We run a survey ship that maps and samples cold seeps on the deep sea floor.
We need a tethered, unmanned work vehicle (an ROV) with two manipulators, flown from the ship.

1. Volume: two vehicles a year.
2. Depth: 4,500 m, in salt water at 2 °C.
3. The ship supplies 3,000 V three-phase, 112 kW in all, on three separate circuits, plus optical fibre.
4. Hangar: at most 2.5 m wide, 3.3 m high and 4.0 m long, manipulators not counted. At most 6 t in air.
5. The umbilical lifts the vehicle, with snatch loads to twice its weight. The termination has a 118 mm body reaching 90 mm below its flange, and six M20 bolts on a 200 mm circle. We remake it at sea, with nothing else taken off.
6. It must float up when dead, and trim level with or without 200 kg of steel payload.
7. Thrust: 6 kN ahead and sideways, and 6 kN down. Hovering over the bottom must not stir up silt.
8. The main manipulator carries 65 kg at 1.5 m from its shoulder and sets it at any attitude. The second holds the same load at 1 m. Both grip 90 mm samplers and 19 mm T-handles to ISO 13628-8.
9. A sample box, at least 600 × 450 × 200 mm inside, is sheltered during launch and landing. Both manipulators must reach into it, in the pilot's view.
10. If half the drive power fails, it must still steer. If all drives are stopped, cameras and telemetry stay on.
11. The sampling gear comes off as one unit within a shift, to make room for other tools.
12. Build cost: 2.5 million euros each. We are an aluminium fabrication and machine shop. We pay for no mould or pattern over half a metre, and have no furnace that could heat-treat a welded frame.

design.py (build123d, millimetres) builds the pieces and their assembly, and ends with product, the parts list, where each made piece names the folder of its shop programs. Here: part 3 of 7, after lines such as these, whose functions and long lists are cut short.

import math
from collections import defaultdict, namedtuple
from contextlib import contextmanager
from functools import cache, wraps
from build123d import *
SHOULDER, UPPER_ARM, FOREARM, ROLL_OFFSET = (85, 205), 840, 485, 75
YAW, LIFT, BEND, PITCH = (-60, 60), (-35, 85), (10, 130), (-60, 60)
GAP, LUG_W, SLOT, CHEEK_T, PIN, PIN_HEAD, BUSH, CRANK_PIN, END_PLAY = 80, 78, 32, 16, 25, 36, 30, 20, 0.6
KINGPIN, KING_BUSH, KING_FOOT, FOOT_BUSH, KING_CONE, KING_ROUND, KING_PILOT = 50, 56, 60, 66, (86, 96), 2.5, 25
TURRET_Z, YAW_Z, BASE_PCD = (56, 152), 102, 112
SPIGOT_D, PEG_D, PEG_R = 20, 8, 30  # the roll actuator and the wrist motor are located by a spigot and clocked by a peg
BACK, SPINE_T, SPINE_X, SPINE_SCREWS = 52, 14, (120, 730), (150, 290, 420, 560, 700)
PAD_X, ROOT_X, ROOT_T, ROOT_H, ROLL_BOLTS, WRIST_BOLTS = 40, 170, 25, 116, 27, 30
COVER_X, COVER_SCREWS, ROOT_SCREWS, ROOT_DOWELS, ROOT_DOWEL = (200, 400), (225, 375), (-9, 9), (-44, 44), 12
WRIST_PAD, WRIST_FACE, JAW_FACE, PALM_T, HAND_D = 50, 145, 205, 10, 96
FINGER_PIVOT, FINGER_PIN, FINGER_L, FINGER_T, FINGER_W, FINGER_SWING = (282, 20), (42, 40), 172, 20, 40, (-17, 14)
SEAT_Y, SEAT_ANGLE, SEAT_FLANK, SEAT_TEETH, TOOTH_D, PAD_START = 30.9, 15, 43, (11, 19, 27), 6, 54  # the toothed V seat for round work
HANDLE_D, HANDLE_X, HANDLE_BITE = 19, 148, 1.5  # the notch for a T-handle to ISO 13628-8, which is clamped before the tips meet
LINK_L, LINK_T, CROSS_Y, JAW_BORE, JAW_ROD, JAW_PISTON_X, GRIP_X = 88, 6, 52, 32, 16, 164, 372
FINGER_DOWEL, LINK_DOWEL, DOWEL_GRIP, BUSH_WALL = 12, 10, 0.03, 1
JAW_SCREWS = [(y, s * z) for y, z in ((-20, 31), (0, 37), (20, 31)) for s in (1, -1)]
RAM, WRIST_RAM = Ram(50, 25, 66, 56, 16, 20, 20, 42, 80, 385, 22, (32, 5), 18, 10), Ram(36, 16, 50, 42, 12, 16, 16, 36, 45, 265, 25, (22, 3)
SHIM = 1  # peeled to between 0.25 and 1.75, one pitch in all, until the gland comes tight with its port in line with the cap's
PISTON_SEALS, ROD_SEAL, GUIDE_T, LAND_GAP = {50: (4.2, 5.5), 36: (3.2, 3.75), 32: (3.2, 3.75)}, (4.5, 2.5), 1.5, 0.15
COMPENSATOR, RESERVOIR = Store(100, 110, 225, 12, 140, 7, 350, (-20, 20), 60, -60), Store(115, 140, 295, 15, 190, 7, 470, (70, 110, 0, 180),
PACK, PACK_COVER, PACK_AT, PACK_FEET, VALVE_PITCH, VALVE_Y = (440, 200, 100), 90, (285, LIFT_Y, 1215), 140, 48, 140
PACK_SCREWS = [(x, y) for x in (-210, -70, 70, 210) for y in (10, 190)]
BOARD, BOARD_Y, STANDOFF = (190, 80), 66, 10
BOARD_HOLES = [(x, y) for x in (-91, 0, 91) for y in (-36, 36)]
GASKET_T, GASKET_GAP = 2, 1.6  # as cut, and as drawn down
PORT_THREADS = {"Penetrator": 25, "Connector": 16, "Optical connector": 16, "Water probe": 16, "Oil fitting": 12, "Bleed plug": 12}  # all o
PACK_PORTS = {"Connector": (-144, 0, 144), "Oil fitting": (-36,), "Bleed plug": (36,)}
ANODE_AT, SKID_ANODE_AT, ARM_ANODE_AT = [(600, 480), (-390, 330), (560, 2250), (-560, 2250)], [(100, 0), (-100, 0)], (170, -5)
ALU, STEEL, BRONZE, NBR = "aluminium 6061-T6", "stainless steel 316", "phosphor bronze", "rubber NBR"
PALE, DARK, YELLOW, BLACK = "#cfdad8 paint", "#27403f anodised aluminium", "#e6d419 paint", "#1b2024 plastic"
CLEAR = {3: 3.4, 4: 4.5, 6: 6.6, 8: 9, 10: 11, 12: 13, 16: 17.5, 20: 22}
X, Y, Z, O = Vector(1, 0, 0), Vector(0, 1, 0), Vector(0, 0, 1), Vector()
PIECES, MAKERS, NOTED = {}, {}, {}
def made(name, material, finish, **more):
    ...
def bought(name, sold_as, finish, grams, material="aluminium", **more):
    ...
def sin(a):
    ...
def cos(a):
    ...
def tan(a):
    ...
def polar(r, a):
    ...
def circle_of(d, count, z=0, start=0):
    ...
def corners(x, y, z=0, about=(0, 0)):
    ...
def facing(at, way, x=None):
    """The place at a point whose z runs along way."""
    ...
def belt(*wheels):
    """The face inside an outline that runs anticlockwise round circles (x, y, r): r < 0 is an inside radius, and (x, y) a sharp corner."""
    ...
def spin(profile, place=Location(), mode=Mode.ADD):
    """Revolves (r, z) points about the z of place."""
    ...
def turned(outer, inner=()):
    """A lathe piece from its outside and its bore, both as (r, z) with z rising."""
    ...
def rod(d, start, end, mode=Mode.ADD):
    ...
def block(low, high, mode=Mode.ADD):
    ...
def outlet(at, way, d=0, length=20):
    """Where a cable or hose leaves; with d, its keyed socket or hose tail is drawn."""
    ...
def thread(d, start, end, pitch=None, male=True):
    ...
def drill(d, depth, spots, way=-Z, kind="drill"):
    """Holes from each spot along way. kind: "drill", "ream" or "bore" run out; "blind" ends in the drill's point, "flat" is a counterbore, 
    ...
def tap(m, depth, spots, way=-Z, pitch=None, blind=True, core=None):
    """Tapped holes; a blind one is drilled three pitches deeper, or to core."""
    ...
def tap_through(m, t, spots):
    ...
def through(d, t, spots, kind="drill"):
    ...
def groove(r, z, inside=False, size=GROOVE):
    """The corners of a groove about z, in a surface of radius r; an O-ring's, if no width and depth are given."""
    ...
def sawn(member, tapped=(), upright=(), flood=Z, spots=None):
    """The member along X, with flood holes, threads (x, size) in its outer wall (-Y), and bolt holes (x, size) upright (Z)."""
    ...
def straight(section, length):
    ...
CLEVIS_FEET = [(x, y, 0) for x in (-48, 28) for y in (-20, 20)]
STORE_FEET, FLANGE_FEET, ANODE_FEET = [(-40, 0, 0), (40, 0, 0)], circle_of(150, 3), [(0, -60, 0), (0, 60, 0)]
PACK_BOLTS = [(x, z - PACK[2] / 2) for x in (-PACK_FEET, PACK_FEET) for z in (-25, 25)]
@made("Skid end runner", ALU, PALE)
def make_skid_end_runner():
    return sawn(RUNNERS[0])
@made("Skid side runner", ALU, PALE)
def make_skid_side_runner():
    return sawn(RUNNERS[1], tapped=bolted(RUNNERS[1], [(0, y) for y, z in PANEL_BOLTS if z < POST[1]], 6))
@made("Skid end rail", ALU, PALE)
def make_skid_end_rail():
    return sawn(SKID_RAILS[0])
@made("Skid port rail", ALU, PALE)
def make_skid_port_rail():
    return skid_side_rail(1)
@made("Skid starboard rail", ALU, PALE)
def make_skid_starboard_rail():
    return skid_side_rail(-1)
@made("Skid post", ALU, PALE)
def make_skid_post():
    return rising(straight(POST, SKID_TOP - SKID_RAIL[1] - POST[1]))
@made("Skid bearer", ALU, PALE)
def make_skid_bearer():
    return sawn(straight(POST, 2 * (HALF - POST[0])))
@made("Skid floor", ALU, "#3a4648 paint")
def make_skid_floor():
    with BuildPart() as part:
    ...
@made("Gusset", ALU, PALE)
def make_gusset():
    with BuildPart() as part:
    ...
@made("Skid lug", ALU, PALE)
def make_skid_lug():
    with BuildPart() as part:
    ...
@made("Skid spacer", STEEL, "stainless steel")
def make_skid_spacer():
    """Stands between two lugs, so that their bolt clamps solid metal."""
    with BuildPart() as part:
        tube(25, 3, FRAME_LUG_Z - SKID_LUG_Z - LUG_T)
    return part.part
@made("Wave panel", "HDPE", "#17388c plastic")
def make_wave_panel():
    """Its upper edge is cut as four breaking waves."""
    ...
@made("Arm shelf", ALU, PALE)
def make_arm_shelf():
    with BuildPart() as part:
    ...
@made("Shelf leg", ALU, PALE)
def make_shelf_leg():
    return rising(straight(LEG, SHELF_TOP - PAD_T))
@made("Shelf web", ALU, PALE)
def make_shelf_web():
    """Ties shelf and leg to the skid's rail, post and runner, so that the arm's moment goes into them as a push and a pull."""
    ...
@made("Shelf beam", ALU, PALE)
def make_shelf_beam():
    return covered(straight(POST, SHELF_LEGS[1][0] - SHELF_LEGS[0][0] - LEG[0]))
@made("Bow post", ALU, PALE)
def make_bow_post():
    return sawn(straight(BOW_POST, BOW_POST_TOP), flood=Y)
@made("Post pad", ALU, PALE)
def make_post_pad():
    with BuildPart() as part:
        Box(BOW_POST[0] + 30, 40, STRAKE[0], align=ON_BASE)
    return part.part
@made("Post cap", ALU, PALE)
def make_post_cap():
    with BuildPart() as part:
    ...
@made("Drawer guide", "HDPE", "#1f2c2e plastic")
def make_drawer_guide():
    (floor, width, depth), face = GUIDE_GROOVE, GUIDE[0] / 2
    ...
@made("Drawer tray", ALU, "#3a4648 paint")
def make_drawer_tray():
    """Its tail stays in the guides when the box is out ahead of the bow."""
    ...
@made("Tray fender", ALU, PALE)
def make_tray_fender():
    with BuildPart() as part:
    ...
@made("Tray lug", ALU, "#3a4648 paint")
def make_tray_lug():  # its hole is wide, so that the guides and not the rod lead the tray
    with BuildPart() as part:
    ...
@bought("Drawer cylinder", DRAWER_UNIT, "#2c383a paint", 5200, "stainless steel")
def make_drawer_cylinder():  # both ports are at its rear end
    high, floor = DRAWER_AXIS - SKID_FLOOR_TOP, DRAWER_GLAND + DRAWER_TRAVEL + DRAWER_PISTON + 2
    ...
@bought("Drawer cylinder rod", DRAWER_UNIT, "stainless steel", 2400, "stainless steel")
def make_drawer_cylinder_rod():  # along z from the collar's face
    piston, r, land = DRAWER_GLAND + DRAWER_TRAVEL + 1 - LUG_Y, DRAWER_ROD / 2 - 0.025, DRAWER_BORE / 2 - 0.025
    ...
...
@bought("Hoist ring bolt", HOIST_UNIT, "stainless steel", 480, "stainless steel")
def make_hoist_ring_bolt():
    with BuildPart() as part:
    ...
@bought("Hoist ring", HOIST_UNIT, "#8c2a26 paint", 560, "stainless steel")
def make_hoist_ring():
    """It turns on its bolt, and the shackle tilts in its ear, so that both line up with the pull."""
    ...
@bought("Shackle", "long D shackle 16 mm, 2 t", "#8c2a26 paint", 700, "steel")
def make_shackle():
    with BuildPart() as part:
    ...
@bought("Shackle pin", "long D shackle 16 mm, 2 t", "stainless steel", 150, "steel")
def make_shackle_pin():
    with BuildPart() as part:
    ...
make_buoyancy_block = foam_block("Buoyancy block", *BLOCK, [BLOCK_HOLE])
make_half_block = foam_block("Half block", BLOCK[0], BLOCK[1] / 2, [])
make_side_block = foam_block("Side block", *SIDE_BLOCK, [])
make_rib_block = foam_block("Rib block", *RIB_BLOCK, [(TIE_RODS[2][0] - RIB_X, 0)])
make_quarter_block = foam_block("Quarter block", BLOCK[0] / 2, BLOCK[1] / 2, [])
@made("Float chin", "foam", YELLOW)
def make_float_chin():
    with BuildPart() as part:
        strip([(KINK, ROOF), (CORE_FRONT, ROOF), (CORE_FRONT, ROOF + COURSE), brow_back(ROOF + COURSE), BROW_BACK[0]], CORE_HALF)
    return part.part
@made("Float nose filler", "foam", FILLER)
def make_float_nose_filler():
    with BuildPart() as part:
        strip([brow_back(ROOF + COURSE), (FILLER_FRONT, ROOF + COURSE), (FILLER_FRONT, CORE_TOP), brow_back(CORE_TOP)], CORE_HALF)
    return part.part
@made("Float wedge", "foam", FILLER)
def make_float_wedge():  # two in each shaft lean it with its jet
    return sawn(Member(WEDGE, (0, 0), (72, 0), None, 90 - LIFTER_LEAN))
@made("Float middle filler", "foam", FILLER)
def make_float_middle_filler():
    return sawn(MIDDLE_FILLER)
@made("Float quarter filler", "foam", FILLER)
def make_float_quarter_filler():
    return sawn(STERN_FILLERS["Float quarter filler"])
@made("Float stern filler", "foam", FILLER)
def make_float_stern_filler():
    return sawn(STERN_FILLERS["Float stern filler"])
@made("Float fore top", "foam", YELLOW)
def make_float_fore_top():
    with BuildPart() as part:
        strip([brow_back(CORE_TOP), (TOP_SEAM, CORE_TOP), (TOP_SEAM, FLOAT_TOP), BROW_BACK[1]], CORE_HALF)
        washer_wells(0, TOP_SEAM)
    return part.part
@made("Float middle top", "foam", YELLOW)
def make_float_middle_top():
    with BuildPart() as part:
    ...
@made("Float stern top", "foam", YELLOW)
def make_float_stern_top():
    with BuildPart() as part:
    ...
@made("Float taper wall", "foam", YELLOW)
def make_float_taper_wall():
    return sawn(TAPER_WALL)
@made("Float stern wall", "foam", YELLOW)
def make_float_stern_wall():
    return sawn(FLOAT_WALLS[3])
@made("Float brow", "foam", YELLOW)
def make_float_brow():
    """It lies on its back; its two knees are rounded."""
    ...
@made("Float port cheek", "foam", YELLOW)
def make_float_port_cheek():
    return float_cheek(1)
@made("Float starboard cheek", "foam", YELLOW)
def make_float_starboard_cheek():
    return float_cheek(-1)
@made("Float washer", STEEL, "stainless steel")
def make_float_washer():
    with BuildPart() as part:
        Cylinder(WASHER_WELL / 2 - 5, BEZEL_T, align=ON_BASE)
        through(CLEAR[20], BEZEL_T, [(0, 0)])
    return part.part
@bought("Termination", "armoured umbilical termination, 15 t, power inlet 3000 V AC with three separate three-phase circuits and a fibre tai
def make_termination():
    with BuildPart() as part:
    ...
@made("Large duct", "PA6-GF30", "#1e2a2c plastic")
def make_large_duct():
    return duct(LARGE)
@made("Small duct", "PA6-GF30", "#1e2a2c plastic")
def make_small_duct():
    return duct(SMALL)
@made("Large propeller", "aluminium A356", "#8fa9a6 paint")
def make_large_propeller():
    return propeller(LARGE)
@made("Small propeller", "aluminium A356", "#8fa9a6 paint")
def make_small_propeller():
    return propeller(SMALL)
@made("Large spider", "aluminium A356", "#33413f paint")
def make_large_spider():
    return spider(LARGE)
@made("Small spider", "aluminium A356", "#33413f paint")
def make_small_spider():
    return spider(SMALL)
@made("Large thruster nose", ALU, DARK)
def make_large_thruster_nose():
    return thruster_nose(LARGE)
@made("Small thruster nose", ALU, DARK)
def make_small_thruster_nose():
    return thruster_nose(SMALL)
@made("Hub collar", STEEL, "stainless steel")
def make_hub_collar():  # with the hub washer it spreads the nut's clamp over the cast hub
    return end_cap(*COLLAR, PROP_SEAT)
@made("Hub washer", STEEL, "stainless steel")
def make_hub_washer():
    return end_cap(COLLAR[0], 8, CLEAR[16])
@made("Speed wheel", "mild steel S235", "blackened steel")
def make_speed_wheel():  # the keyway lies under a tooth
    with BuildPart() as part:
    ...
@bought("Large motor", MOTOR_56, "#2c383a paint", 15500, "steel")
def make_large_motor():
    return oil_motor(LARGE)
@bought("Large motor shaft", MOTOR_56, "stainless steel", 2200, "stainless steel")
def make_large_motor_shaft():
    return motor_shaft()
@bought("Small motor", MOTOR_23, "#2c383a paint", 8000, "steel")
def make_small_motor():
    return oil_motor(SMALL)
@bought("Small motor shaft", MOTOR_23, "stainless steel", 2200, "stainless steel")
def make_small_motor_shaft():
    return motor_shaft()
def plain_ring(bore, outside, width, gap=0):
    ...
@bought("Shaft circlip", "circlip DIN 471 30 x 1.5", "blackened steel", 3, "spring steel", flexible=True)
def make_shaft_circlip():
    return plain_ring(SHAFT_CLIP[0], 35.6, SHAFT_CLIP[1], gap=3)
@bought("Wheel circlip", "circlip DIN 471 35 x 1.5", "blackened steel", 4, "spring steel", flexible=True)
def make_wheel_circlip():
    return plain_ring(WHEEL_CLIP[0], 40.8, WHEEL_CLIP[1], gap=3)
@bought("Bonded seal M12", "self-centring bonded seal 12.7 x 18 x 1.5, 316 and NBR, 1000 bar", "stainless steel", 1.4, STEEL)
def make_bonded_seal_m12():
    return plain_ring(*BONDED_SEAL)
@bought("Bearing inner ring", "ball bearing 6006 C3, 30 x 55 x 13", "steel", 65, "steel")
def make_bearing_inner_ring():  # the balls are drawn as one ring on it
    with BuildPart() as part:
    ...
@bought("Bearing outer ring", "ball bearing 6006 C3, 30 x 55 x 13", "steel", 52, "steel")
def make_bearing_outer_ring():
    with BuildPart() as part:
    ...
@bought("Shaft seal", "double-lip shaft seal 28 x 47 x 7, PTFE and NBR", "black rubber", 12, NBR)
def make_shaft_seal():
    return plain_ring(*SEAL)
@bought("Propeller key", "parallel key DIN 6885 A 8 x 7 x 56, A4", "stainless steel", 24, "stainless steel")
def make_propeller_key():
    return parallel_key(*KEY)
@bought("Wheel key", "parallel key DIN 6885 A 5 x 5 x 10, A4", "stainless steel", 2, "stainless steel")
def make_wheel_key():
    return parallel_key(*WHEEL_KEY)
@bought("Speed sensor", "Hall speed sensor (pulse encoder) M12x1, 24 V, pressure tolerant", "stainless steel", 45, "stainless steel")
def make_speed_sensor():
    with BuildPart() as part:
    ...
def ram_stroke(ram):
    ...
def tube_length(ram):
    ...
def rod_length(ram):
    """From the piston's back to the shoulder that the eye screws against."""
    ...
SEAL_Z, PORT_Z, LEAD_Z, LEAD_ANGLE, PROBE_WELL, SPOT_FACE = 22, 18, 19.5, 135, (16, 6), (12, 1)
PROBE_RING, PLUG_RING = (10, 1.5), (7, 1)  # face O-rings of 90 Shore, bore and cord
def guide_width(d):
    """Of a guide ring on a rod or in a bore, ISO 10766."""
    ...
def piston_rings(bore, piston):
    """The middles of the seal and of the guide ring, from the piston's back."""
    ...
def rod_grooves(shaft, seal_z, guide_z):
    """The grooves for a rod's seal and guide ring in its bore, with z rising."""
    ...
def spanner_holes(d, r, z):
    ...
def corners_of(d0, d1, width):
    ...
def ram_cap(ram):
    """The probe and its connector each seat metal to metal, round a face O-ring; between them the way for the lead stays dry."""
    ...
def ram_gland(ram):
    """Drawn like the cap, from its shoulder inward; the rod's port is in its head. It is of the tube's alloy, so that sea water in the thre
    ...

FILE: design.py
def ram_tube(ram):
    r, major, length = ram.outside / 2, ram.thread / 2, tube_length(ram)
    mouth = [(major, 0), (major, 12), (major + 0.2, 12), (major + 0.2, 15), (major - 1.5, 15), (ram.bore / 2, 17.5)]
    with BuildPart() as part:
        turned([(r - 0.5, 0), (r, 0.5), (r, length - 0.5), (r - 0.5, length)], mouth + [(x, length - z) for x, z in mouth[::-1]])
        thread(ram.thread, O, Z * 12, 1.5, False)
        thread(ram.thread, Z * length, Z * (length - 12), 1.5, False)
    return part.part


def stud(d, z, length):
    """A fine-pitch threaded end with its relief, from a shoulder at z."""
    thread(d, (0, 0, z + 3), (0, 0, z + length), 1.5)
    return [(d / 2, z), (d / 2 - 1.2, z), (d / 2 - 1.2, z + 3), (d / 2, z + 3), (d / 2, z + length - 1), (d / 2 - 1, z + length)]


def piston_rod(bore, shaft, piston, length, screw):
    land, r, (width, depth), (seal, guide) = bore / 2 - LAND_GAP, shaft / 2 - 0.025, PISTON_SEALS[bore], piston_rings(bore, piston)
    grooves = groove(land, seal, size=(width, depth - LAND_GAP)) + groove(land, guide, size=(guide_width(bore), GUIDE_T + 0.02 - LAND_GAP))
    turned([(land - 0.7, 0), (land, 0.7), *grooves, (land, piston), (r, piston), (r, length - 1.5), (r - 0.7, length), *stud(screw, length, screw + 3)])
    spanner_holes(5 if bore == RAM.bore else 4, bore // 4, 0)


def ram_rod(ram):
    with BuildPart() as part:
        piston_rod(ram.bore, ram.rod, ram.piston, rod_length(ram), ram.stud)
        drill(round(0.55 * ram.rod), ram_stroke(ram) + 10, [O], Z, "blind")
    return part.part


def ram_eye(ram):
    """About its pin; the rod enters from -z."""
    with BuildPart() as part:
        with BuildSketch(Plane.XZ):
            add(belt((-ram.rod / 2 - 1.5, -ram.neck), (ram.rod / 2 + 1.5, -ram.neck), (0, 0, ram.eye)))
        extrude(amount=SLOT / 2 - 0.2, both=True)
        drill(CRANK_PIN + 0.05, SLOT - 0.4, [(0, SLOT / 2 - 0.2, 0)], -Y, "ream")
        tap(ram.stud, ram.stud + 5.5, [(0, 0, -ram.neck)], Z, pitch=1.5, core=ram.stud + 8.5)
    return part.part


def face_groove(ring):
    """The corners of a closed groove in the face z = 0, r rising. The pressure is outside, so the O-ring lies against its inner wall; it is squeezed by a quarter."""
    inner, cord = ring[0] / 2, ring[1]
    return [(inner, 0), (inner, 0.75 * cord), (inner + 1.4 * cord, 0.75 * cord), (inner + 1.4 * cord, 0)]


def probe(ram):
    """From the underside of its head."""
    head, length = PROBE_WELL[0] / 2 - 0.2, ram_stroke(ram) + 12
    with BuildPart() as part:
        spin([(0, -8), (4, -8), (4, 0), *face_groove(PROBE_RING), (head, 0), (head, 3), (3, 3), (3, length), (0, length)])
        hexagon(10, 3, PROBE_WELL[1] - 0.2)
        thread(8, O, -Z * 8)
    return part.part


@made("Cylinder cap", ALU, DARK)
def make_cylinder_cap():
    return ram_cap(RAM)


@made("Cylinder tube", ALU, DARK)
def make_cylinder_tube():
    return ram_tube(RAM)


@made("Cylinder gland", ALU, DARK)
def make_cylinder_gland():
    return ram_gland(RAM)


@made("Cylinder rod", STEEL, "stainless steel")
def make_cylinder_rod():
    return ram_rod(RAM)


@made("Cylinder eye", BRONZE, "bronze")
def make_cylinder_eye():
    return ram_eye(RAM)


# The probes stand in the sea's 452 bar and the system's 206 bar together
@bought("Cylinder probe", "in-cylinder linear position encoder, 150 mm, 24 V, 690 bar working", "stainless steel", 40, "stainless steel")
def make_cylinder_probe():
    return probe(RAM)


@made("Wrist cylinder cap", ALU, DARK)
def make_wrist_cylinder_cap():
    return ram_cap(WRIST_RAM)


@made("Wrist cylinder tube", ALU, DARK)
def make_wrist_cylinder_tube():
    return ram_tube(WRIST_RAM)


@made("Wrist cylinder gland", ALU, DARK)
def make_wrist_cylinder_gland():
    return ram_gland(WRIST_RAM)


@made("Wrist cylinder rod", STEEL, "stainless steel")
def make_wrist_cylinder_rod():
    return ram_rod(WRIST_RAM)


@made("Wrist cylinder eye", BRONZE, "bronze")
def make_wrist_cylinder_eye():
    return ram_eye(WRIST_RAM)


@bought("Wrist cylinder probe", "in-cylinder linear position encoder, 80 mm, 24 V, 690 bar working", "stainless steel", 25, "stainless steel")
def make_wrist_cylinder_probe():
    return probe(WRIST_RAM)


@bought("Cylinder wiper", "rod wiper 25 x 32 x 5, NBR in a metal case", "black rubber", 5, NBR)
def make_cylinder_wiper():
    return plain_ring(RAM.rod - 0.4, *RAM.wiper)


@bought("Wrist cylinder wiper", "rod wiper 16 x 22 x 3, NBR in a metal case", "black rubber", 2, NBR)
def make_wrist_cylinder_wiper():
    return plain_ring(WRIST_RAM.rod - 0.4, *WRIST_RAM.wiper)


@bought("Cylinder shim", "laminated shim ring 56.2 x 66, aluminium, peels in layers of 0.05", "aluminium", 3)
def make_cylinder_shim():
    return plain_ring(RAM.thread + 0.2, RAM.outside, SHIM)


@bought("Wrist cylinder shim", "laminated shim ring 42.2 x 50, aluminium, peels in layers of 0.05", "aluminium", 2)
def make_wrist_cylinder_shim():
    return plain_ring(WRIST_RAM.thread + 0.2, WRIST_RAM.outside, SHIM)


def port_fitting(m):
    with BuildPart() as part:
        hexagon(m + 2, 1, 6)
        rod(m, -Z * 6.5, Z * 14)
        rod(m / 2, -Z * 7, Z * 14, Mode.SUBTRACT)
        thread(m, O, -Z * 6.5, 1)
        outlet(Z * 14, Z)
    return part.part


@bought("Port fitting", "hose fitting M10x1 taper for DN5 hose, 315 bar", "stainless steel", 13, "stainless steel")
def make_port_fitting():
    return port_fitting(RAM.port)


@bought("Wrist port fitting", "hose fitting M8x1 taper for DN5 hose, 315 bar", "stainless steel", 9, "stainless steel")
def make_wrist_port_fitting():
    return port_fitting(WRIST_RAM.port)


@bought("Probe connector", "keyed micro subsea connector M6 with its angled plug, 4 ways, 600 bar", "black rubber", 8, "stainless steel")
def make_probe_connector():
    r = SPOT_FACE[0] / 2 - 0.25
    with BuildPart() as part:
        spin([(0, -7), (3, -7), (3, 0), *face_groove(PLUG_RING), (r, 0), (r, 3), (5, 3), (5, 13), (0, 13)])
        outlet(Z * 9, (X + Z).normalized(), 6, 14)
        thread(6, O, -Z * 7)
    return part.part


# ---------------------------------------------------------------- arm links: x along the link, z toward its back, pins along y
SHOULDER_CRANK = Vector(*SHOULDER) + polar(RAM.crank, LIFT[0] - RAM.angle)
ELBOW_CRANK, WRIST_CRANK = polar(RAM.crank, 180 + BEND[1] + RAM.angle), polar(WRIST_RAM.crank, 180 - PITCH[0] + WRIST_RAM.angle)

KING_FLANGE, PIN_L = 3, GAP + 2 * CHEEK_T


@made("Kingpin", STEEL, "stainless steel")
def make_kingpin():
    """The shoulder cylinder at its stall bends the lower journal to 160 MPa."""
    collar, top, pilot = TURRET_Z[0] - KING_FLANGE, TURRET_Z[1] + KING_FLANGE + 0.2, KING_PILOT / 2 - 0.02
    foot, r = KING_FOOT / 2 - 0.025, KINGPIN / 2 - 0.025
    with BuildPart() as part:
        turned([(pilot - 1, -8), (pilot, -7), (pilot, 0), (69, 0), (70, 1), (70, 17), (69, 18), (45, 18), (38, 40), (38, collar), (foot, collar), (foot, KING_CONE[0]), (r, KING_CONE[1]), (r, top - 1), (r - 1, top)])
        fillet(part.edges().filter_by(GeomType.CIRCLE).sort_by_distance((foot, 0, collar))[0], KING_ROUND)
        through(CLEAR[10], 18, circle_of(BASE_PCD, 6))
        tap(12, 26, [(0, 0, top)])
    NOTED.update(rounds={(foot, collar): KING_ROUND})
    return part.part


BUSH_CLOSING = 0.04  # a bush is bored larger by what it closes when it is pressed in


def flanged_bush(shaft, outside, length, flange, t, mouth=0.4):
    press, bore = outside / 2 + (0.04 if outside > 50 else 0.03), shaft + BUSH_CLOSING
    with BuildPart() as part:
        turned([(flange / 2, -t), (flange / 2, 0), (press, 0), (press, length - 0.5), (outside / 2 - 0.5, length)], [(bore / 2 + mouth, -t), (bore / 2, mouth - t), (bore / 2, length)])
    return part.part


@made("Kingpin bush", BRONZE, "bronze")
def make_kingpin_bush():
    return flanged_bush(KINGPIN, KING_BUSH, 28, 68, KING_FLANGE)


@made("Kingpin foot bush", BRONZE, "bronze")
def make_kingpin_foot_bush():
    return flanged_bush(KING_FOOT, FOOT_BUSH, 28, 76, KING_FLANGE, KING_ROUND)


@made("Pivot bush", BRONZE, "bronze")
def make_pivot_bush():
    return flanged_bush(PIN, BUSH, (LUG_W - SLOT) / 2 - 1, BUSH + 10, (GAP - LUG_W - END_PLAY) / 2)


@made("Barrel bush", BRONZE, "bronze")
def make_barrel_bush():
    half, r, bore = (GAP - END_PLAY) / 2, BUSH / 2 + 0.03, (PIN + BUSH_CLOSING) / 2
    with BuildPart() as part:
        turned([(r - 0.5, -half), (r, 0.5 - half), (r, half - 0.5), (r - 0.5, half)], [(bore + 0.4, -half), (bore, 0.4 - half), (bore, half)])
    return part.part


@made("Pivot pin", STEEL, "stainless steel")
def make_pivot_pin():
    r = PIN / 2 - 0.02
    with BuildPart() as part:
        turned([(PIN_HEAD / 2 - 1, -5), (PIN_HEAD / 2, -4), (PIN_HEAD / 2, 0), (r, 0), (r, PIN_L - 1), (r - 1, PIN_L)])
        tap(8, 18, [(0, 0, PIN_L)])
    return part.part


def end_cap(d, t, bore):
    with BuildPart() as part:
        turned([(d / 2, 0), (d / 2, t - 1), (d / 2 - 1, t)], [(bore / 2, 0), (bore / 2, t)])
    return part.part


@made("Pin cap", STEEL, "stainless steel")
def make_pin_cap():
    return end_cap(PIN_HEAD, 4, CLEAR[8])


@made("Kingpin cap", STEEL, "stainless steel")
def make_kingpin_cap():
    return end_cap(68, 8, CLEAR[12])


CRANK_SEAT = CRANK_PIN - 0.04


def lug_holes(pivot, crank):
    drill(BUSH, LUG_W, [(pivot[0], LUG_W / 2, pivot[1])], -Y, "bore")
    drill(CRANK_SEAT, LUG_W, [(crank.X, LUG_W / 2, crank.Y)], -Y, "ream")


@made("Turret", ALU, DARK)
def make_turret():
    """Turns on the kingpin. The yaw rod works in the slot at its back, the shoulder rod in the fork at its front."""
    low, high = TURRET_Z
    tail = -RAM.crank - 24
    with BuildPart() as part:
        with BuildSketch(Plane.XZ):
            add(belt((tail + 8, low + 8, 8), (50, low + 20, 20), (SHOULDER_CRANK.X, SHOULDER_CRANK.Y, 24), (*SHOULDER, 35), (38, high + 12, -12), (tail + 8, high - 8, 8),
                     (tail, YAW_Z + SLOT / 2), (0, YAW_Z, -SLOT / 2), (tail, YAW_Z - SLOT / 2)))
        extrude(amount=LUG_W / 2, both=True)
        block((SHOULDER[0] + 18, -SLOT / 2, 0), (200, SLOT / 2, 300), Mode.SUBTRACT)
        lug_holes(SHOULDER, SHOULDER_CRANK)
        drill(KING_BUSH, high - low, [(0, 0, low)], Z, "bore")
        drill(FOOT_BUSH, KING_CONE[1] + 2 - low, [(0, 0, low)], Z, "seat")
        drill(CRANK_SEAT, high - low, [(-RAM.crank, 0, low)], Z, "ream")
    return part.part


@made("Yaw clevis", ALU, DARK)
def make_yaw_clevis():
    low, top = YAW_Z - GAP / 2, YAW_Z + PIN_L / 2
    with BuildPart() as part:
        with BuildSketch(Plane.XZ):
            add(belt((-62, 0), (40, 0), (40, low), (-22, low + 11, -11), (-22, low + GAP - 11, -11), (24, low + GAP), (24, top), (-42, top - 20, 20)))
        extrude(amount=32, both=True)
        drill(PIN_HEAD + 4, top - PIN_L, [O], Z, "flat")
        drill(PIN, top, [Z * top], kind="ream")
        tap(10, 23, CLEVIS_FEET, Z)
    return part.part


def cheek(side, outline, pockets, pins, screws, dowels=(), anode=()):
    """A link's side plate on the +y (1) or -y (-1) side, pocketed outside."""
    inner = Plane.XZ.offset(-side * GAP / 2)
    face = side * (GAP / 2 + CHEEK_T)
    with BuildPart() as part:
        with BuildSketch(inner):
            add(outline)
        extrude(amount=CHEEK_T, dir=Y * side)
        with BuildSketch(Plane.XZ.offset(-face)):
            add(pockets)
        extrude(amount=POCKET, dir=-Y * side, mode=Mode.SUBTRACT)
        drill(PIN, CHEEK_T, [(x, face, 0) for x in pins], -Y * side, "ream")
        drill(14, 8.5, [(x, face, z) for x, z in screws], -Y * side, "flat")
        drill(CLEAR[8], CHEEK_T, [(x, face, z) for x, z in screws], -Y * side)
        if dowels:
            drill(ROOT_DOWEL + 0.05, CHEEK_T, [(x, face, z) for x, z in dowels], -Y * side, "ream")
        if anode:
            tap(8, CHEEK_T - POCKET, [(x, face - side * POCKET, z) for x, z in anode], -Y * side, blind=False)
    return part.part


SPINE_Z, COVER_Z, POCKET = BACK - SPINE_T / 2 - 3, ROOT_H / 2 - SPINE_T / 2 - 3, 5
ARM_ANODE_FEET = [(-30, 0), (30, 0)]
UPPER_PINS, FORE_PINS = (0, RAM.reach, UPPER_ARM - RAM.reach, UPPER_ARM), (FOREARM - WRIST_RAM.reach, FOREARM)
FORE_SCREWS = [(ROOT_X + ROOT_T / 2, z) for z in ROOT_SCREWS] + [(x, COVER_Z) for x in COVER_SCREWS]


def upper_cheek(side):
    outline = belt((0, 0, 42), (620, 20, 100), (UPPER_ARM, 0, 44), (720, BACK - 40, 40), (110, BACK - 40, 40))
    pockets = [belt((75, -20, 10), (335, -36, 10), (335, 14, 10), (75, 14, 10)), belt((505, -46, 10), (620, -48, 12), (770, -24, 10), (770, 14, 10), (505, 14, 10))]
    return cheek(side, outline, pockets, UPPER_PINS, [(x, SPINE_Z) for x in SPINE_SCREWS], anode=[(ARM_ANODE_AT[0] + x, ARM_ANODE_AT[1]) for x, _ in ARM_ANODE_FEET if side < 0])


def fore_cheek(side):
    half = ROOT_H / 2
    outline = belt((ROOT_X + 1, -half), (370, 40 - half, 40), (FOREARM, 0, 33), (390, half - 40, 40), (ROOT_X + 1, half))
    pocket = belt((262, -32, 10), (375, -32, 10), (425, -8, 10), (425, 8, 10), (375, 20, 10), (262, 20, 10))
    return cheek(side, outline, [pocket], FORE_PINS, FORE_SCREWS, [(ROOT_X + ROOT_T / 2, z) for z in ROOT_DOWELS])


@bought("Arm anode", "zinc anode, 0.35 kg, bolt-on", "zinc", 350, "zinc")
def make_arm_anode():  # threads and pin seats are masked from the anodising, so that it guards the whole arm
    with BuildPart() as part:
        with BuildSketch():
            RectangleRounded(100, 32, 10)
        extrude(amount=18)
        drill(14, 8, [(*p, 18) for p in ARM_ANODE_FEET], kind="flat")
        through(CLEAR[8], 18, ARM_ANODE_FEET)
    return part.part


@made("Upper arm left plate", ALU, DARK)
def make_upper_arm_left_plate():
    return upper_cheek(1)


@made("Upper arm right plate", ALU, DARK)
def make_upper_arm_right_plate():
    return upper_cheek(-1)


@made("Forearm left plate", ALU, DARK)
def make_forearm_left_plate():
    return fore_cheek(1)


@made("Forearm right plate", ALU, DARK)
def make_forearm_right_plate():
    return fore_cheek(-1)


def spine(span, screws):
    with BuildPart() as part:
        add(sawn(straight((GAP, SPINE_T, 0), span[1] - span[0])))
        for side in (1, -1):
            tap(8, 20, [(x - span[0], side * GAP / 2, 0) for x in screws], -Y * side)
    return part.part


@made("Upper arm spine", ALU, DARK)
def make_upper_arm_spine():
    return spine(SPINE_X, SPINE_SCREWS)


@made("Forearm cover", ALU, DARK)
def make_forearm_cover():
    return spine(COVER_X, COVER_SCREWS)


ROLL_PATTERN = [(p.X, p.Y) for p in corners(ROLL_BOLTS, ROLL_BOLTS)]


@made("Elbow knuckle", ALU, DARK)
def make_elbow_knuckle():
    top = ROLL_OFFSET + 45
    with BuildPart() as part:
        with BuildSketch(Plane.XZ):
            add(belt((0, 0, 34), (ELBOW_CRANK.X, ELBOW_CRANK.Y, 24), (PAD_X + 12, 0, -12), (PAD_X, top), (-24, top - 10, 10)))
        extrude(amount=LUG_W / 2, both=True)
        block((-60, -SLOT / 2, -80), (120, SLOT / 2, 16), Mode.SUBTRACT)
        lug_holes((0, 0), ELBOW_CRANK)
        bolts = [(-34, y, ROLL_OFFSET + z) for y, z in ROLL_PATTERN]
        drill(18, 49, bolts, X, "flat")
        drill(CLEAR[10], 34 + PAD_X, bolts, X)
        drill(SPIGOT_D, 34 + PAD_X, [(-34, 0, ROLL_OFFSET)], X, "ream")
        drill(PEG_D, 10, [(PAD_X, PEG_R, ROLL_OFFSET)], -X, "blind")
    return part.part


@made("Wrist knuckle", ALU, DARK)
def make_wrist_knuckle():
    with BuildPart() as part:
        with BuildSketch(Plane.XZ):
            add(belt((WRIST_CRANK.X, WRIST_CRANK.Y, 20), (WRIST_PAD, -46), (WRIST_PAD, 46), (26, 46), (0, 0, 26)))
        extrude(amount=LUG_W / 2, both=True)
        block((-60, -SLOT / 2, -80), (26, SLOT / 2, 80), Mode.SUBTRACT)
        lug_holes((0, 0), WRIST_CRANK)
        drill(CLEAR[12], WRIST_PAD - 26, [(26, 0, z) for z in (-WRIST_BOLTS, WRIST_BOLTS)], X)
        drill(SPIGOT_D, WRIST_PAD - 26, [(26, 0, 0)], X, "ream")
        drill(PEG_D, 10, [(WRIST_PAD, PEG_R, 0)], -X, "blind")
    return part.part


@made("Forearm root", ALU, DARK)
def make_forearm_root():
    with BuildPart() as part:
        block((0, -GAP / 2, -ROOT_H / 2), (ROOT_T, GAP / 2, ROOT_H / 2))
        bolts = [(ROOT_T, y, z) for y, z in ROLL_PATTERN]
        drill(18, 11, bolts, -X, "flat")
        drill(CLEAR[10], ROOT_T, bolts, -X)
        drill(SPIGOT_D, ROOT_T, [(ROOT_T, 0, 0)], -X, "ream")
        drill(PEG_D, ROOT_T, [(ROOT_T, 0, -PEG_R)], -X, "ream")
        drill(ROOT_DOWEL - DOWEL_GRIP, GAP, [(ROOT_T / 2, GAP / 2, z) for z in ROOT_DOWELS], -Y, "ream")
        for side in (1, -1):
            tap(8, 20, [(ROOT_T / 2, side * GAP / 2, z) for z in ROOT_SCREWS], -Y * side)
    return part.part


ALONG_X = Rot(0, 90, 0)
ROLL_UNIT = "helical hydraulic rotary actuator, 180 deg, 340 N m at 206 bar, with locking valve and angle encoder"
WRIST_UNIT = "orbital hydraulic wrist motor 100 cm3/rev, 290 N m at 206 bar, with rotary union and resolver"


def locators(x, way, peg):
    """A bought unit's spigot and peg, on its face at x."""
    for d, length, at in ((SPIGOT_D - 0.04, 5, X * x), (PEG_D - 0.08, 8, X * x + peg * PEG_R)):
        spin([(0, 0), (d / 2, 0), (d / 2, length - 0.6), (d / 2 - 0.6, length), (0, length)], facing(at, way))


@bought("Roll actuator", ROLL_UNIT, "#c9d6d3 paint", 5200)
def make_roll_actuator():
    with BuildPart() as part:
        spin([(0, PAD_X), (56, PAD_X), (60, PAD_X + 6), (60, ROOT_X - 22), (57, ROOT_X - 18), (30, ROOT_X - 18), (30, PAD_X + 30), (0, PAD_X + 30)], ALONG_X)
        tap(10, 18, [(PAD_X, y, z) for y, z in ROLL_PATTERN], X)
        locators(PAD_X, -X, Y)
        outlet((PAD_X + 70, -60, 0), -Y)
    return part.part


@bought("Roll actuator shaft", ROLL_UNIT, "#27403f paint", 2600, "stainless steel")
def make_roll_actuator_shaft():
    with BuildPart() as part:
        spin([(0, PAD_X + 30.1), (29.95, PAD_X + 30.1), (29.95, ROOT_X - 17.9), (57, ROOT_X - 17.9), (57, ROOT_X), (0, ROOT_X)], ALONG_X)
        tap(10, 17.9, [(ROOT_X, y, z) for y, z in ROLL_PATTERN], -X, blind=False)
        locators(ROOT_X, X, -Z)
    return part.part


@bought("Wrist motor", WRIST_UNIT, "#27403f paint", 2600)
def make_wrist_motor():
    r = HAND_D / 2
    with BuildPart() as part:
        spin([(0, WRIST_PAD), (r - 1, WRIST_PAD), (r, WRIST_PAD + 1), (r, WRIST_FACE - 16), (22, WRIST_FACE - 16), (22, WRIST_PAD + 36), (0, WRIST_PAD + 36)], ALONG_X)
        tap(10, 18, [(WRIST_PAD, y, z) for y, z in ROLL_PATTERN], X)
        tap(12, 24, [(WRIST_PAD, 0, z) for z in (-WRIST_BOLTS, WRIST_BOLTS)], X)
        locators(WRIST_PAD, -X, Y)
        outlet((WRIST_PAD + 50, -r, 0), -Y)
    return part.part


@bought("Wrist motor shaft", WRIST_UNIT, "stainless steel", 1300, "stainless steel")
def make_wrist_motor_shaft():
    """Its spigot centres the jaw, seals the bore radially and stops the piston well inside it; a dowel takes the torque."""
    r, land, end = HAND_D / 2, JAW_BORE / 2 - 0.03, WRIST_FACE + JAW_SPIGOT
    with BuildPart() as part:
        spin([(0, WRIST_PAD + 36.1), (21.95, WRIST_PAD + 36.1), (21.95, WRIST_FACE - 15.9), (r, WRIST_FACE - 15.9), (r, WRIST_FACE),
              (land, WRIST_FACE), *groove(land, WRIST_FACE + SPIGOT_RING), (land, end - 0.5), (land - 0.5, end), (0, end)], ALONG_X)
        drill(4, 12, [X * end, JAW_FEED + X * WRIST_FACE], -X, "blind")
        tap(10, 15.9, [(WRIST_FACE, y, z) for y, z in JAW_SCREWS], -X, blind=False)
        drill(JAW_DOWEL + 0.05, 15.9, [JAW_DOWEL_AT + X * WRIST_FACE], -X, "ream")
    return part.part


JAW_L, JAW_PISTON, JAW_BORE_L, CROSS_T = JAW_FACE - WRIST_FACE, 14, 47, 20
JAW_FEED, FEED_RING, JAW_PLUG = Vector(0, 30), (6, 2), Vector(0, HAND_D / 2, JAW_BORE_L - 3)  # the oil way to the rod's side
JAW_SPIGOT, SPIGOT_RING, JAW_BOSS, JAW_DOWEL, JAW_DOWEL_AT, JAW_RINGS = 8, 4.5, (28, 6), 10, Vector(0, -36), (57.5, 51)


def crosshead_x(swing):
    """Where the crosshead's pins stand when the fingers have swung open by this angle."""
    pin = Vector(*FINGER_PIVOT) + Vector(*FINGER_PIN).rotate(Axis.Z, swing)
    return pin.X - math.sqrt(LINK_L ** 2 - (pin.Y - CROSS_Y) ** 2)


@made("Jaw cylinder", ALU, DARK)
def make_jaw_cylinder():
    """Along z from the wrist motor's flange, which closes it and feeds both ends."""
    r, bore, shaft, boss = HAND_D / 2, JAW_BORE / 2, JAW_ROD / 2 + LAND_GAP, JAW_BOSS[0] / 2 - 0.02
    end, wiper = JAW_L + JAW_BOSS[1], WRIST_RAM.wiper
    with BuildPart() as part:
        turned([(r - 0.5, 0), (r, 0.5), (r, JAW_L - 1), (r - 1, JAW_L), (boss, JAW_L), (boss, end - 0.5), (boss - 0.5, end)],
               [(bore + 0.8, 0), (bore, 2), (bore, JAW_BORE_L), (shaft, JAW_BORE_L), *rod_grooves(JAW_ROD, *JAW_RINGS),
                (shaft, end - wiper[1]), (wiper[0] / 2, end - wiper[1]), (wiper[0] / 2, end - 0.4), (wiper[0] / 2 + 0.4, end)])
        drill(JAW_DOWEL - DOWEL_GRIP, JAW_L, [JAW_DOWEL_AT], Z, "ream")
        drill(CLEAR[10], JAW_L, [(z, y) for y, z in JAW_SCREWS], Z)
        drill(4, JAW_BORE_L - 2, [JAW_FEED], Z, "blind")
        drill(FEED_RING[0] + 2 * FEED_RING[1], 0.8 * FEED_RING[1], [JAW_FEED], Z, "flat")
        tap(8, 10, [JAW_PLUG], -Y, pitch=1)
        drill(4, r - bore + 1, [JAW_PLUG], -Y, "blind")
    return part.part


@bought("Jaw plug", "taper screw plug DIN 906 M8x1, with sealant", "stainless steel", 3, "stainless steel")
def make_jaw_plug():
    with BuildPart() as part:
        rod(8, O, -Z * 8)
        thread(8, O, -Z * 8, 1)
    return part.part


@made("Jaw piston", STEEL, "stainless steel")
def make_jaw_piston():
    with BuildPart() as part:
        piston_rod(JAW_BORE, JAW_ROD, JAW_PISTON, round(crosshead_x(0) - CROSS_T / 2 - JAW_PISTON_X, 1), 12)
    return part.part


@made("Palm", ALU, DARK)
def make_palm():
    front, base, half = FINGER_PIVOT[0] + 13, JAW_FACE + PALM_T, FINGER_T / 2 + 0.3
    with BuildPart() as part:
        rod(HAND_D - 2, (JAW_FACE, 0, 0), (base, 0, 0))
        for low, high in ((half, 22), (-22, -half)):
            block((base, -32, low), (front, 32, high))
        drill(JAW_ROD + 4, PALM_T, [(JAW_FACE, 0, 0)], X)
        drill(JAW_BOSS[0], JAW_BOSS[1] + 0.5, [(JAW_FACE, 0, 0)], X, "seat")
        drill(JAW_DOWEL + 0.05, PALM_T, [JAW_DOWEL_AT + X * JAW_FACE], X, "ream")
        drill(CLEAR[10], PALM_T, [(base, y, z) for y, z in JAW_SCREWS], -X)
        drill(FINGER_DOWEL - DOWEL_GRIP, 44, [(FINGER_PIVOT[0], s * FINGER_PIVOT[1], 22) for s in (1, -1)], kind="ream")
    return part.part

@made("Crosshead", STEEL, "stainless steel")
def make_crosshead():
    with BuildPart() as part:
        with BuildSketch():
            add(belt((0, -CROSS_Y, CROSS_T / 2), (20, 0, 9), (0, CROSS_Y, CROSS_T / 2)))
        extrude(amount=FINGER_T / 2, both=True)
        drill(LINK_DOWEL + 2 * BUSH_WALL, FINGER_T, [(0, s * CROSS_Y, FINGER_T / 2) for s in (1, -1)], kind="ream")
        tap(12, 17.5, [(-CROSS_T / 2, 0, 0)], X, pitch=1.5, core=20.5)
    return part.part


def on_flank(way, run, sunk=0):
    """A point of a finger's V seat, this far from its root toward the tip (1) or the pivot (-1), and this far off it into the jaw."""
    return Vector(GRIP_X - FINGER_PIVOT[0], SEAT_Y) + Vector(way * cos(SEAT_ANGLE), -sin(SEAT_ANGLE)) * run - Vector(way * sin(SEAT_ANGLE), cos(SEAT_ANGLE)) * sunk


def on_tip(x, off=0):
    """A point of the tip's face, which lies flat on the other finger's when the jaw is shut."""
    ridge, slope = on_flank(1, SEAT_FLANK), -FINGER_SWING[0]
    return Vector(x, ridge.Y + (x - ridge.X) * tan(slope)) + polar(off, slope - 90)


STEM = (on_tip(HANDLE_X, HANDLE_BITE), on_tip(FINGER_L + 12, HANDLE_BITE), HANDLE_D + 1)  # the groove for the handle's stem: from, to, diameter


@made("Finger", STEEL, "stainless steel")
def make_finger():
    """About its pivot; the side toward -y grips: round work in the toothed V seat, a T-handle in the notch and groove of the tip."""
    flat, tip = lambda p, *r: (p.X, p.Y, *r), on_tip(FINGER_L)
    heel, root = on_flank(-1, SEAT_FLANK, 20), on_flank(1, 0) - Y * (8 / cos(SEAT_ANGLE))
    with BuildPart() as part:
        with BuildSketch():
            add(belt((0, 0, 12), flat(heel, -20), flat(root, -8), flat(on_flank(1, SEAT_FLANK)), flat(tip), (tip.X - 7, tip.Y + 10, 4), (*FINGER_PIN, 11)))
        extrude(amount=FINGER_W / 2, both=True)
        for z in (FINGER_T / 2, -FINGER_W):
            block((-20, -20, z), (PAD_START, 60, z + FINGER_W - FINGER_T / 2), Mode.SUBTRACT)
        drill(FINGER_DOWEL + 2 * BUSH_WALL, FINGER_T, [Z * (FINGER_T / 2)], kind="ream")
        drill(LINK_DOWEL + 2 * BUSH_WALL, FINGER_T, [(*FINGER_PIN, FINGER_T / 2)], kind="ream")
        drill(TOOTH_D, FINGER_W, [on_flank(way, run) + Z * (FINGER_W / 2) for way in (1, -1) for run in SEAT_TEETH])
        drill(HANDLE_D, FINGER_W, [STEM[0] + Z * (FINGER_W / 2)])
        r, length = STEM[2] / 2, (STEM[1] - STEM[0]).length
        with BuildSketch(Plane(STEM[0], STEM[1] - STEM[0], Z)):
            add(Face(Wire([Edge.make_tangent_arc((-r, 0), Y, (0, r)), *Wire.make_polygon([(0, r), (length, r), (length, 0), (-r, 0)], close=False).edges()])))
        revolve(axis=Axis(STEM[0], STEM[1] - STEM[0]), mode=Mode.SUBTRACT)
    return part.part


@made("Finger link", STEEL, "stainless steel")
def make_finger_link():
    with BuildPart() as part:
        with BuildSketch():
            add(belt((0, 0, LINK_DOWEL), (LINK_L, 0, LINK_DOWEL)))
        extrude(amount=LINK_T)
        through(LINK_DOWEL - DOWEL_GRIP, LINK_T, [(0, 0), (LINK_L, 0)], "ream")
    return part.part


def wrapped_bush(d):
    """About its middle; it is drawn with the interference that holds it, and with the bore that it has once it is pressed in."""
    with BuildPart() as part:
        spin([(r / 2, z) for r, z in corners_of(d + 0.05, d + 2 * BUSH_WALL + 0.04, FINGER_T - 0.2)])
    return part.part


@bought("Finger bush", "wrapped bush ISO 3547 12 x 14 x 20, PTFE on bronze, for sea water", "bronze", 6, "bronze")
def make_finger_bush():
    return wrapped_bush(FINGER_DOWEL)


@bought("Link bush", "wrapped bush ISO 3547 10 x 12 x 20, PTFE on bronze, for sea water", "bronze", 5, "bronze")
def make_link_bush():
    return wrapped_bush(LINK_DOWEL)


SAMPLER_R = 45


@bought("Sampler", "hand-held gas sampler, 90 mm", "#e0412c paint", 3500, prop=True)
def make_sampler():
    with BuildPart() as part:
        spin([(0, -250), (SAMPLER_R, -250), (SAMPLER_R, 190), (SAMPLER_R - 4, 194), (0, 194)])
    return part.part


@bought("Sampler head", "hand-held gas sampler, 90 mm", "#dfe8e4 plastic", 1500, prop=True)
def make_sampler_head():
    with BuildPart() as part:
        spin([(0, -250), (52, -250), (52, -355), (30, -360), (30, -385), (0, -385)])
        for x in (-1, 1):
            rod(56, (x * 32, -x * 14, -380), (x * 32, -x * 14, -480))
    return part.part


@bought("Funnel", "seep gas funnel on a stand", "#c8473a paint", 9000, prop=True)
def make_funnel():
    with BuildPart() as part:
        spin([(50, 440), (58, 440), (58, 635), (85, 690), (135, 760), (215, 800), (215, 814), (128, 766), (78, 694), (50, 637)])
        spin([(40, 436), (72, 436), (72, 452), (40, 452)])
        spin([(56, 535), (66, 535), (66, 635), (56, 635)])  # the sleeve that joins bowl and stand
        for a in (10, 130, 250):
            rod(22, polar(48, a) + Z * 444, polar(160, a) + Z * 8)
            rod(60, polar(160, a), polar(160, a) + Z * 14)
    return part.part


# ---------------------------------------------------------------- compensators and reservoir, standing on z = 0
def store_screws(store, z=0):
    return circle_of(2 * store.r + 34, 6, z, 30)


STORE_FLANGE, CAP_FLANGE, SKIN, STORE_FLOOR, STORE_TOP, SPRING_SEAT = 12, 24, 2, 28, 15, 24


def store_port(store, angle):
    """A port's mouth, and the way that it faces."""
    return [polar(store.r + 9, angle) + Z * 42], polar(1, angle)


def store_bleed(store):
    """In the flange, at the very top of the oil."""
    return [Vector(store.r + 26, 0, store.cap - CAP_FLANGE / 2)], X


def store_stroke(store):
    """From the filled position down to the floor: 2.4 L in a compensator, 4.3 L in the reservoir."""
    return store.cap - STORE_FLOOR


def store_cap(store):
    r, top = store.r, store.cap
    with BuildPart() as part:
        turned([(r + 8, 0), (r + 9, 1), (r + 9, top - CAP_FLANGE), (r + 26, top - CAP_FLANGE), (r + 26, top)], [(0, STORE_FLOOR), (r, STORE_FLOOR), (r, top - 1), (r + 1, top)])
        tap(8, CAP_FLANGE, store_screws(store, top), blind=False)
        tap(10, 18, STORE_FEET, Z)
        for mouth, way in (store_port(store, a) for a in (*store.ports, store.valve, store.sensor)):
            tap(12, 10, mouth, -way, pitch=1.5, blind=False)
        tap(12, 12, store_bleed(store)[0], -X, pitch=1.5, core=27)
    return part.part


def store_shell(store):
    r, top = store.r, store.shell
    with BuildPart() as part:
        turned([(r + 26, 0), (r + 26, STORE_FLANGE), (r + 8, STORE_FLANGE), (r + 8, top - 4), (r + 4, top)], [(r + 1, 0), (r, 1), (r, top - STORE_TOP), (8.25, top - STORE_TOP), (8.25, top)])
        through(CLEAR[8], STORE_FLANGE, store_screws(store))
        drill(10, STORE_TOP, circle_of(50, 3, top))
    return part.part


def store_piston(store):
    """Its skirt backs the diaphragm over the whole stroke."""
    r, high = store.r - 8, store_stroke(store) + 10
    with BuildPart() as part:
        turned([(r - 3, 0), (r, 3), (r, high)], [(0, SPRING_SEAT), (store.coil / 2 + 3, SPRING_SEAT), (store.coil / 2 + 3, high)])
        tap_through(10, SPRING_SEAT, [(0, 0)])
    return part.part


def stick_length(store):
    """The level stick also cages the spring, which is closed in a press: its stop washer lies 5 over the shell when the piston is on the floor, so the flange screws start and come out unloaded."""
    return store.shell - SPRING_SEAT + store_stroke(store) + 5


def store_rod(store):
    with BuildPart() as part:
        turned([(7, 0), (8, 1), (8, stick_length(store)), *stud(10, stick_length(store), 23)])
        tap(8, 21, [O], Z)
    return part.part


def store_spring(store):
    NOTED.update(spring=store)
    return plain_ring(store.coil - 2 * store.wire, store.coil, store.shell - STORE_TOP - SPRING_SEAT)


def diaphragm(store):
    """Its fold rolls half as far as the piston moves."""
    r, fold = store.r, store_stroke(store) / 2 + 5
    with BuildPart() as part:
        spin([(0, 0), (r - 6, 0), (r - 6, fold), (r - 2, fold), (r - 2, 0), (r + 26, 0), (r + 26, SKIN), (r, SKIN), (r, fold + SKIN), (r - 8, fold + SKIN), (r - 8, SKIN), (0, SKIN)])
        through(CLEAR[8], SKIN, store_screws(store))
    return part.part


@bought("Relief valve", "relief valve M12x1.5 taper, opens to the sea at 0.9 bar", "stainless steel", 60, "stainless steel")
def make_relief_valve():
    with BuildPart() as part:
        hexagon(17, 1, 9)
        spin([(0, -9), (6, -9), (6, 9), (8, 9), (8, 30), (6, 32), (0, 32)])
        thread(12, O, -Z * 9, 1.5)
    return part.part


@bought("Level sensor", "oil level sensor M12x1.5 taper, by the spring's pressure over the sea, 0 to 1.5 bar, RS-485, 24 V, 6000 m", "stainless steel", 140, "stainless steel")
def make_level_sensor():
    with BuildPart() as part:
        hexagon(19, 1, 9)
        spin([(0, -9), (6, -9), (6, 9), (9.5, 9), (9.5, 36), (0, 36)])
        thread(12, O, -Z * 9, 1.5)
        outlet(Z * 36, Z, 12, 10)
    return part.part


@made("Compensator cap", ALU, DARK)
def make_compensator_cap():
    return store_cap(COMPENSATOR)


@made("Compensator shell", "acetal (POM)", "#2a3335 plastic")
def make_compensator_shell():
    return store_shell(COMPENSATOR)


@made("Compensator piston", "acetal (POM)", "white plastic")
def make_compensator_piston():
    return store_piston(COMPENSATOR)


@made("Compensator rod", ALU, "#f0e070 anodised aluminium")
def make_compensator_rod():
    return store_rod(COMPENSATOR)


@made("Compensator spring", STEEL, "stainless steel")
def make_compensator_spring():
    return store_spring(COMPENSATOR)


@bought("Compensator diaphragm", "rolling diaphragm, 200 bore, fabric and NBR", "black rubber", 250, NBR)
def make_compensator_diaphragm():
    return diaphragm(COMPENSATOR)


@made("Reservoir cap", ALU, DARK)
def make_reservoir_cap():
    return store_cap(RESERVOIR)


@made("Reservoir shell", "acetal (POM)", "#2a3335 plastic")
def make_reservoir_shell():
    return store_shell(RESERVOIR)


@made("Reservoir piston", "acetal (POM)", "white plastic")
def make_reservoir_piston():
    return store_piston(RESERVOIR)


@made("Reservoir rod", ALU, "#f0e070 anodised aluminium")
def make_reservoir_rod():
    return store_rod(RESERVOIR)


@made("Reservoir spring", STEEL, "stainless steel")
def make_reservoir_spring():
    return store_spring(RESERVOIR)


@bought("Reservoir diaphragm", "rolling diaphragm, 230 bore, fabric and NBR", "black rubber", 330, NBR)
def make_reservoir_diaphragm():
    return diaphragm(RESERVOIR)


# ---------------------------------------------------------------- thruster valve packs: x along the pack, y up, the valves toward +z
VALVE_X = [VALVE_PITCH * (k - 3.5) for k in range(8)]
GALLERIES, OUTLET_Z = ((VALVE_Y + 19, -26), (VALVE_Y - 19, -52)), -82  # tank, next to the thread, and pressure; the motor's port is at the nose
# A three-way cartridge cavity after ISO 7789, M20 x 1.5, as diameter and depth: the recess for the head's O-ring, the tank's chamber, and two lands
CAVITY_RECESS, CAVITY_STEPS, CAVITY_THREAD, CAVITY_DEPTH = (22, 2.4), ((18.5, 35), (17, 60), (15, 72)), 16, 88
CARTRIDGE_SEALS = (40, 66)  # how deep its two nose seals lie
BOARD_SPOTS = [Vector(x, BOARD_Y + y) for x, y in BOARD_HOLES]


@made("Manifold", ALU, DARK)
def make_manifold():
    """Tank and pressure galleries cross all eight cavities; each cavity's nose leads up to its own port.
    Each of the cartridge's seals passes the windows in a bore wider than itself, and enters its land by a 30 degree cone."""
    length, high, thick = PACK
    with BuildPart() as part:
        block((-length / 2, 0, -thick), (length / 2, high, 0))
        for end in (1, -1):
            tap(27, 20, [(end * length / 2, y, z) for y, z in GALLERIES], -X * end, 2, core=length / 2 + 1)
        cavities = [(x, VALVE_Y, 0) for x in VALVE_X]
        drill(CAVITY_STEPS[-1][0] - 0.3, CAVITY_DEPTH, cavities, kind="blind")
        drill(*CAVITY_RECESS, cavities, kind="flat")
        drill(*CAVITY_STEPS[0], cavities, kind="flat")
        drill(*CAVITY_STEPS[1], cavities, kind="seat")
        drill(*CAVITY_STEPS[2], cavities, kind="ream")
        tap(20, CAVITY_THREAD - CAVITY_RECESS[1], [(x, y, -CAVITY_RECESS[1]) for x, y, _ in cavities], pitch=1.5, blind=False)
        for at in cavities:
            for (wide, depth), (narrow, _) in zip(CAVITY_STEPS, CAVITY_STEPS[1:]):
                spin([(0, -depth), (wide / 2, -depth), (wide / 2 - 2, -depth - 2 / tan(30)), (0, -depth - 2 / tan(30))], Pos(*at), Mode.SUBTRACT)
        tap(20, 16, [(x, high, OUTLET_Z) for x in VALVE_X], -Y, 1.5, core=high - VALVE_Y)
        tap(8, 21, [(x, y, 0) for x, y in PACK_SCREWS])
        tap(3, 8, BOARD_SPOTS)
        tap(10, 20, [(x, 0, z) for x, z in PACK_BOLTS], Y)
    return part.part


def tap_ports(ports, y, z, wall):
    for name, places in ports.items():
        tap(PORT_THREADS[name], wall, [(x, y, z) for x in places], -Y * math.copysign(1, y), 1.5, blind=False)


def rim(size, wall, screws, t, d, about=(0, 0)):
    """A flat frame with screw holes, on z = 0."""
    with BuildSketch() as frame:
        with Locations(about):
            RectangleRounded(size[0], size[1], 10)
            RectangleRounded(size[0] - 2 * wall, size[1] - 2 * wall, 12, mode=Mode.SUBTRACT)
    extrude(frame.sketch, t)
    if d:
        through(d, t, screws)


@made("Pack cover", ALU, DARK)
def make_pack_cover():
    with BuildPart() as part:
        with BuildSketch():
            with Locations((0, PACK[1] / 2)):
                RectangleRounded(PACK[0], PACK[1], 10)
        extrude(amount=PACK_COVER)
        with BuildSketch():
            with Locations((0, PACK[1] / 2)):
                RectangleRounded(PACK[0] - 40, PACK[1] - 40, 12)
        extrude(amount=PACK_COVER - 10, mode=Mode.SUBTRACT)
        through(CLEAR[8], PACK_COVER, PACK_SCREWS)
        tap_ports(PACK_PORTS, PACK[1], PACK_COVER / 2, 20)
    return part.part


@made("Pack gasket", NBR, "black rubber")
def make_pack_gasket():
    with BuildPart() as part:
        rim(PACK, 20, PACK_SCREWS, GASKET_T, CLEAR[8], (0, PACK[1] / 2))
    return part.part


@made("Valve board", "FR4", "green")
def make_valve_board():
    with BuildPart() as part:
        with BuildSketch():
            Rectangle(*BOARD)
        extrude(amount=1.6)
        through(3.2, 1.6, BOARD_HOLES)
    return part.part


def hexagon(flats, z0, z1):
    add(Solid.extrude(Face(Wire.make_polygon(circle_of(flats / cos(30), 6, z0))), Z * (z1 - z0)))


@bought("Board pillar", "hexagon pillar M3 x 10, male and female", "stainless steel", 2, "stainless steel")
def make_board_pillar():
    with BuildPart() as part:
        hexagon(5.5, 0, STANDOFF)
        rod(3, O, -Z * 6)
        thread(3, O, -Z * 6)
        tap(3, 6, [Z * STANDOFF])
    return part.part

@bought("Pressure valve", "three-way proportional pressure valve, cartridge M20x1.5 with its three seals, 24 V 0.8 A, 60 L/min, 210 bar", "zinc steel", 520, "steel")
def make_pressure_valve():
    """It is waisted at both rows of ports, so that the oil reaches them however its thread leaves it turned."""
    (upper, lower), (_, (middle, _), (nose, _)), (recess, sunk) = CARTRIDGE_SEALS, CAVITY_STEPS, CAVITY_RECESS
    land = lambda d, z, waist, above: [(waist, -z - 3.5), (d / 2 - 0.025, -z - 3.5), (d / 2 - 0.025, 3.5 - z), (above, 3.5 - z)]
    with BuildPart() as part:
        spin([(0, -lower - 3.5), *land(nose, lower, 0, 6)[1:], *land(middle, upper, 6, 6.5), (6.5, -14), (10, -14), (10, -sunk), (recess / 2 - 0.025, -sunk), (recess / 2 - 0.025, 0),
              (13, 0), (13, 14), (18, 14), (18, 62), (8, 62), (8, 70), (0, 70)])
        for _, z in GALLERIES:
            drill(5, 2.5, [(0, 6.5, z)], -Y, "flat")
            drill(5, 2.5, [(0, -6.5, z)], Y, "flat")
        drill(8, 5, [(0, 0, -lower - 3.5)], Z, "flat")
        thread(20, -Z * sunk, -Z * 14, 1.5)
    return part.part
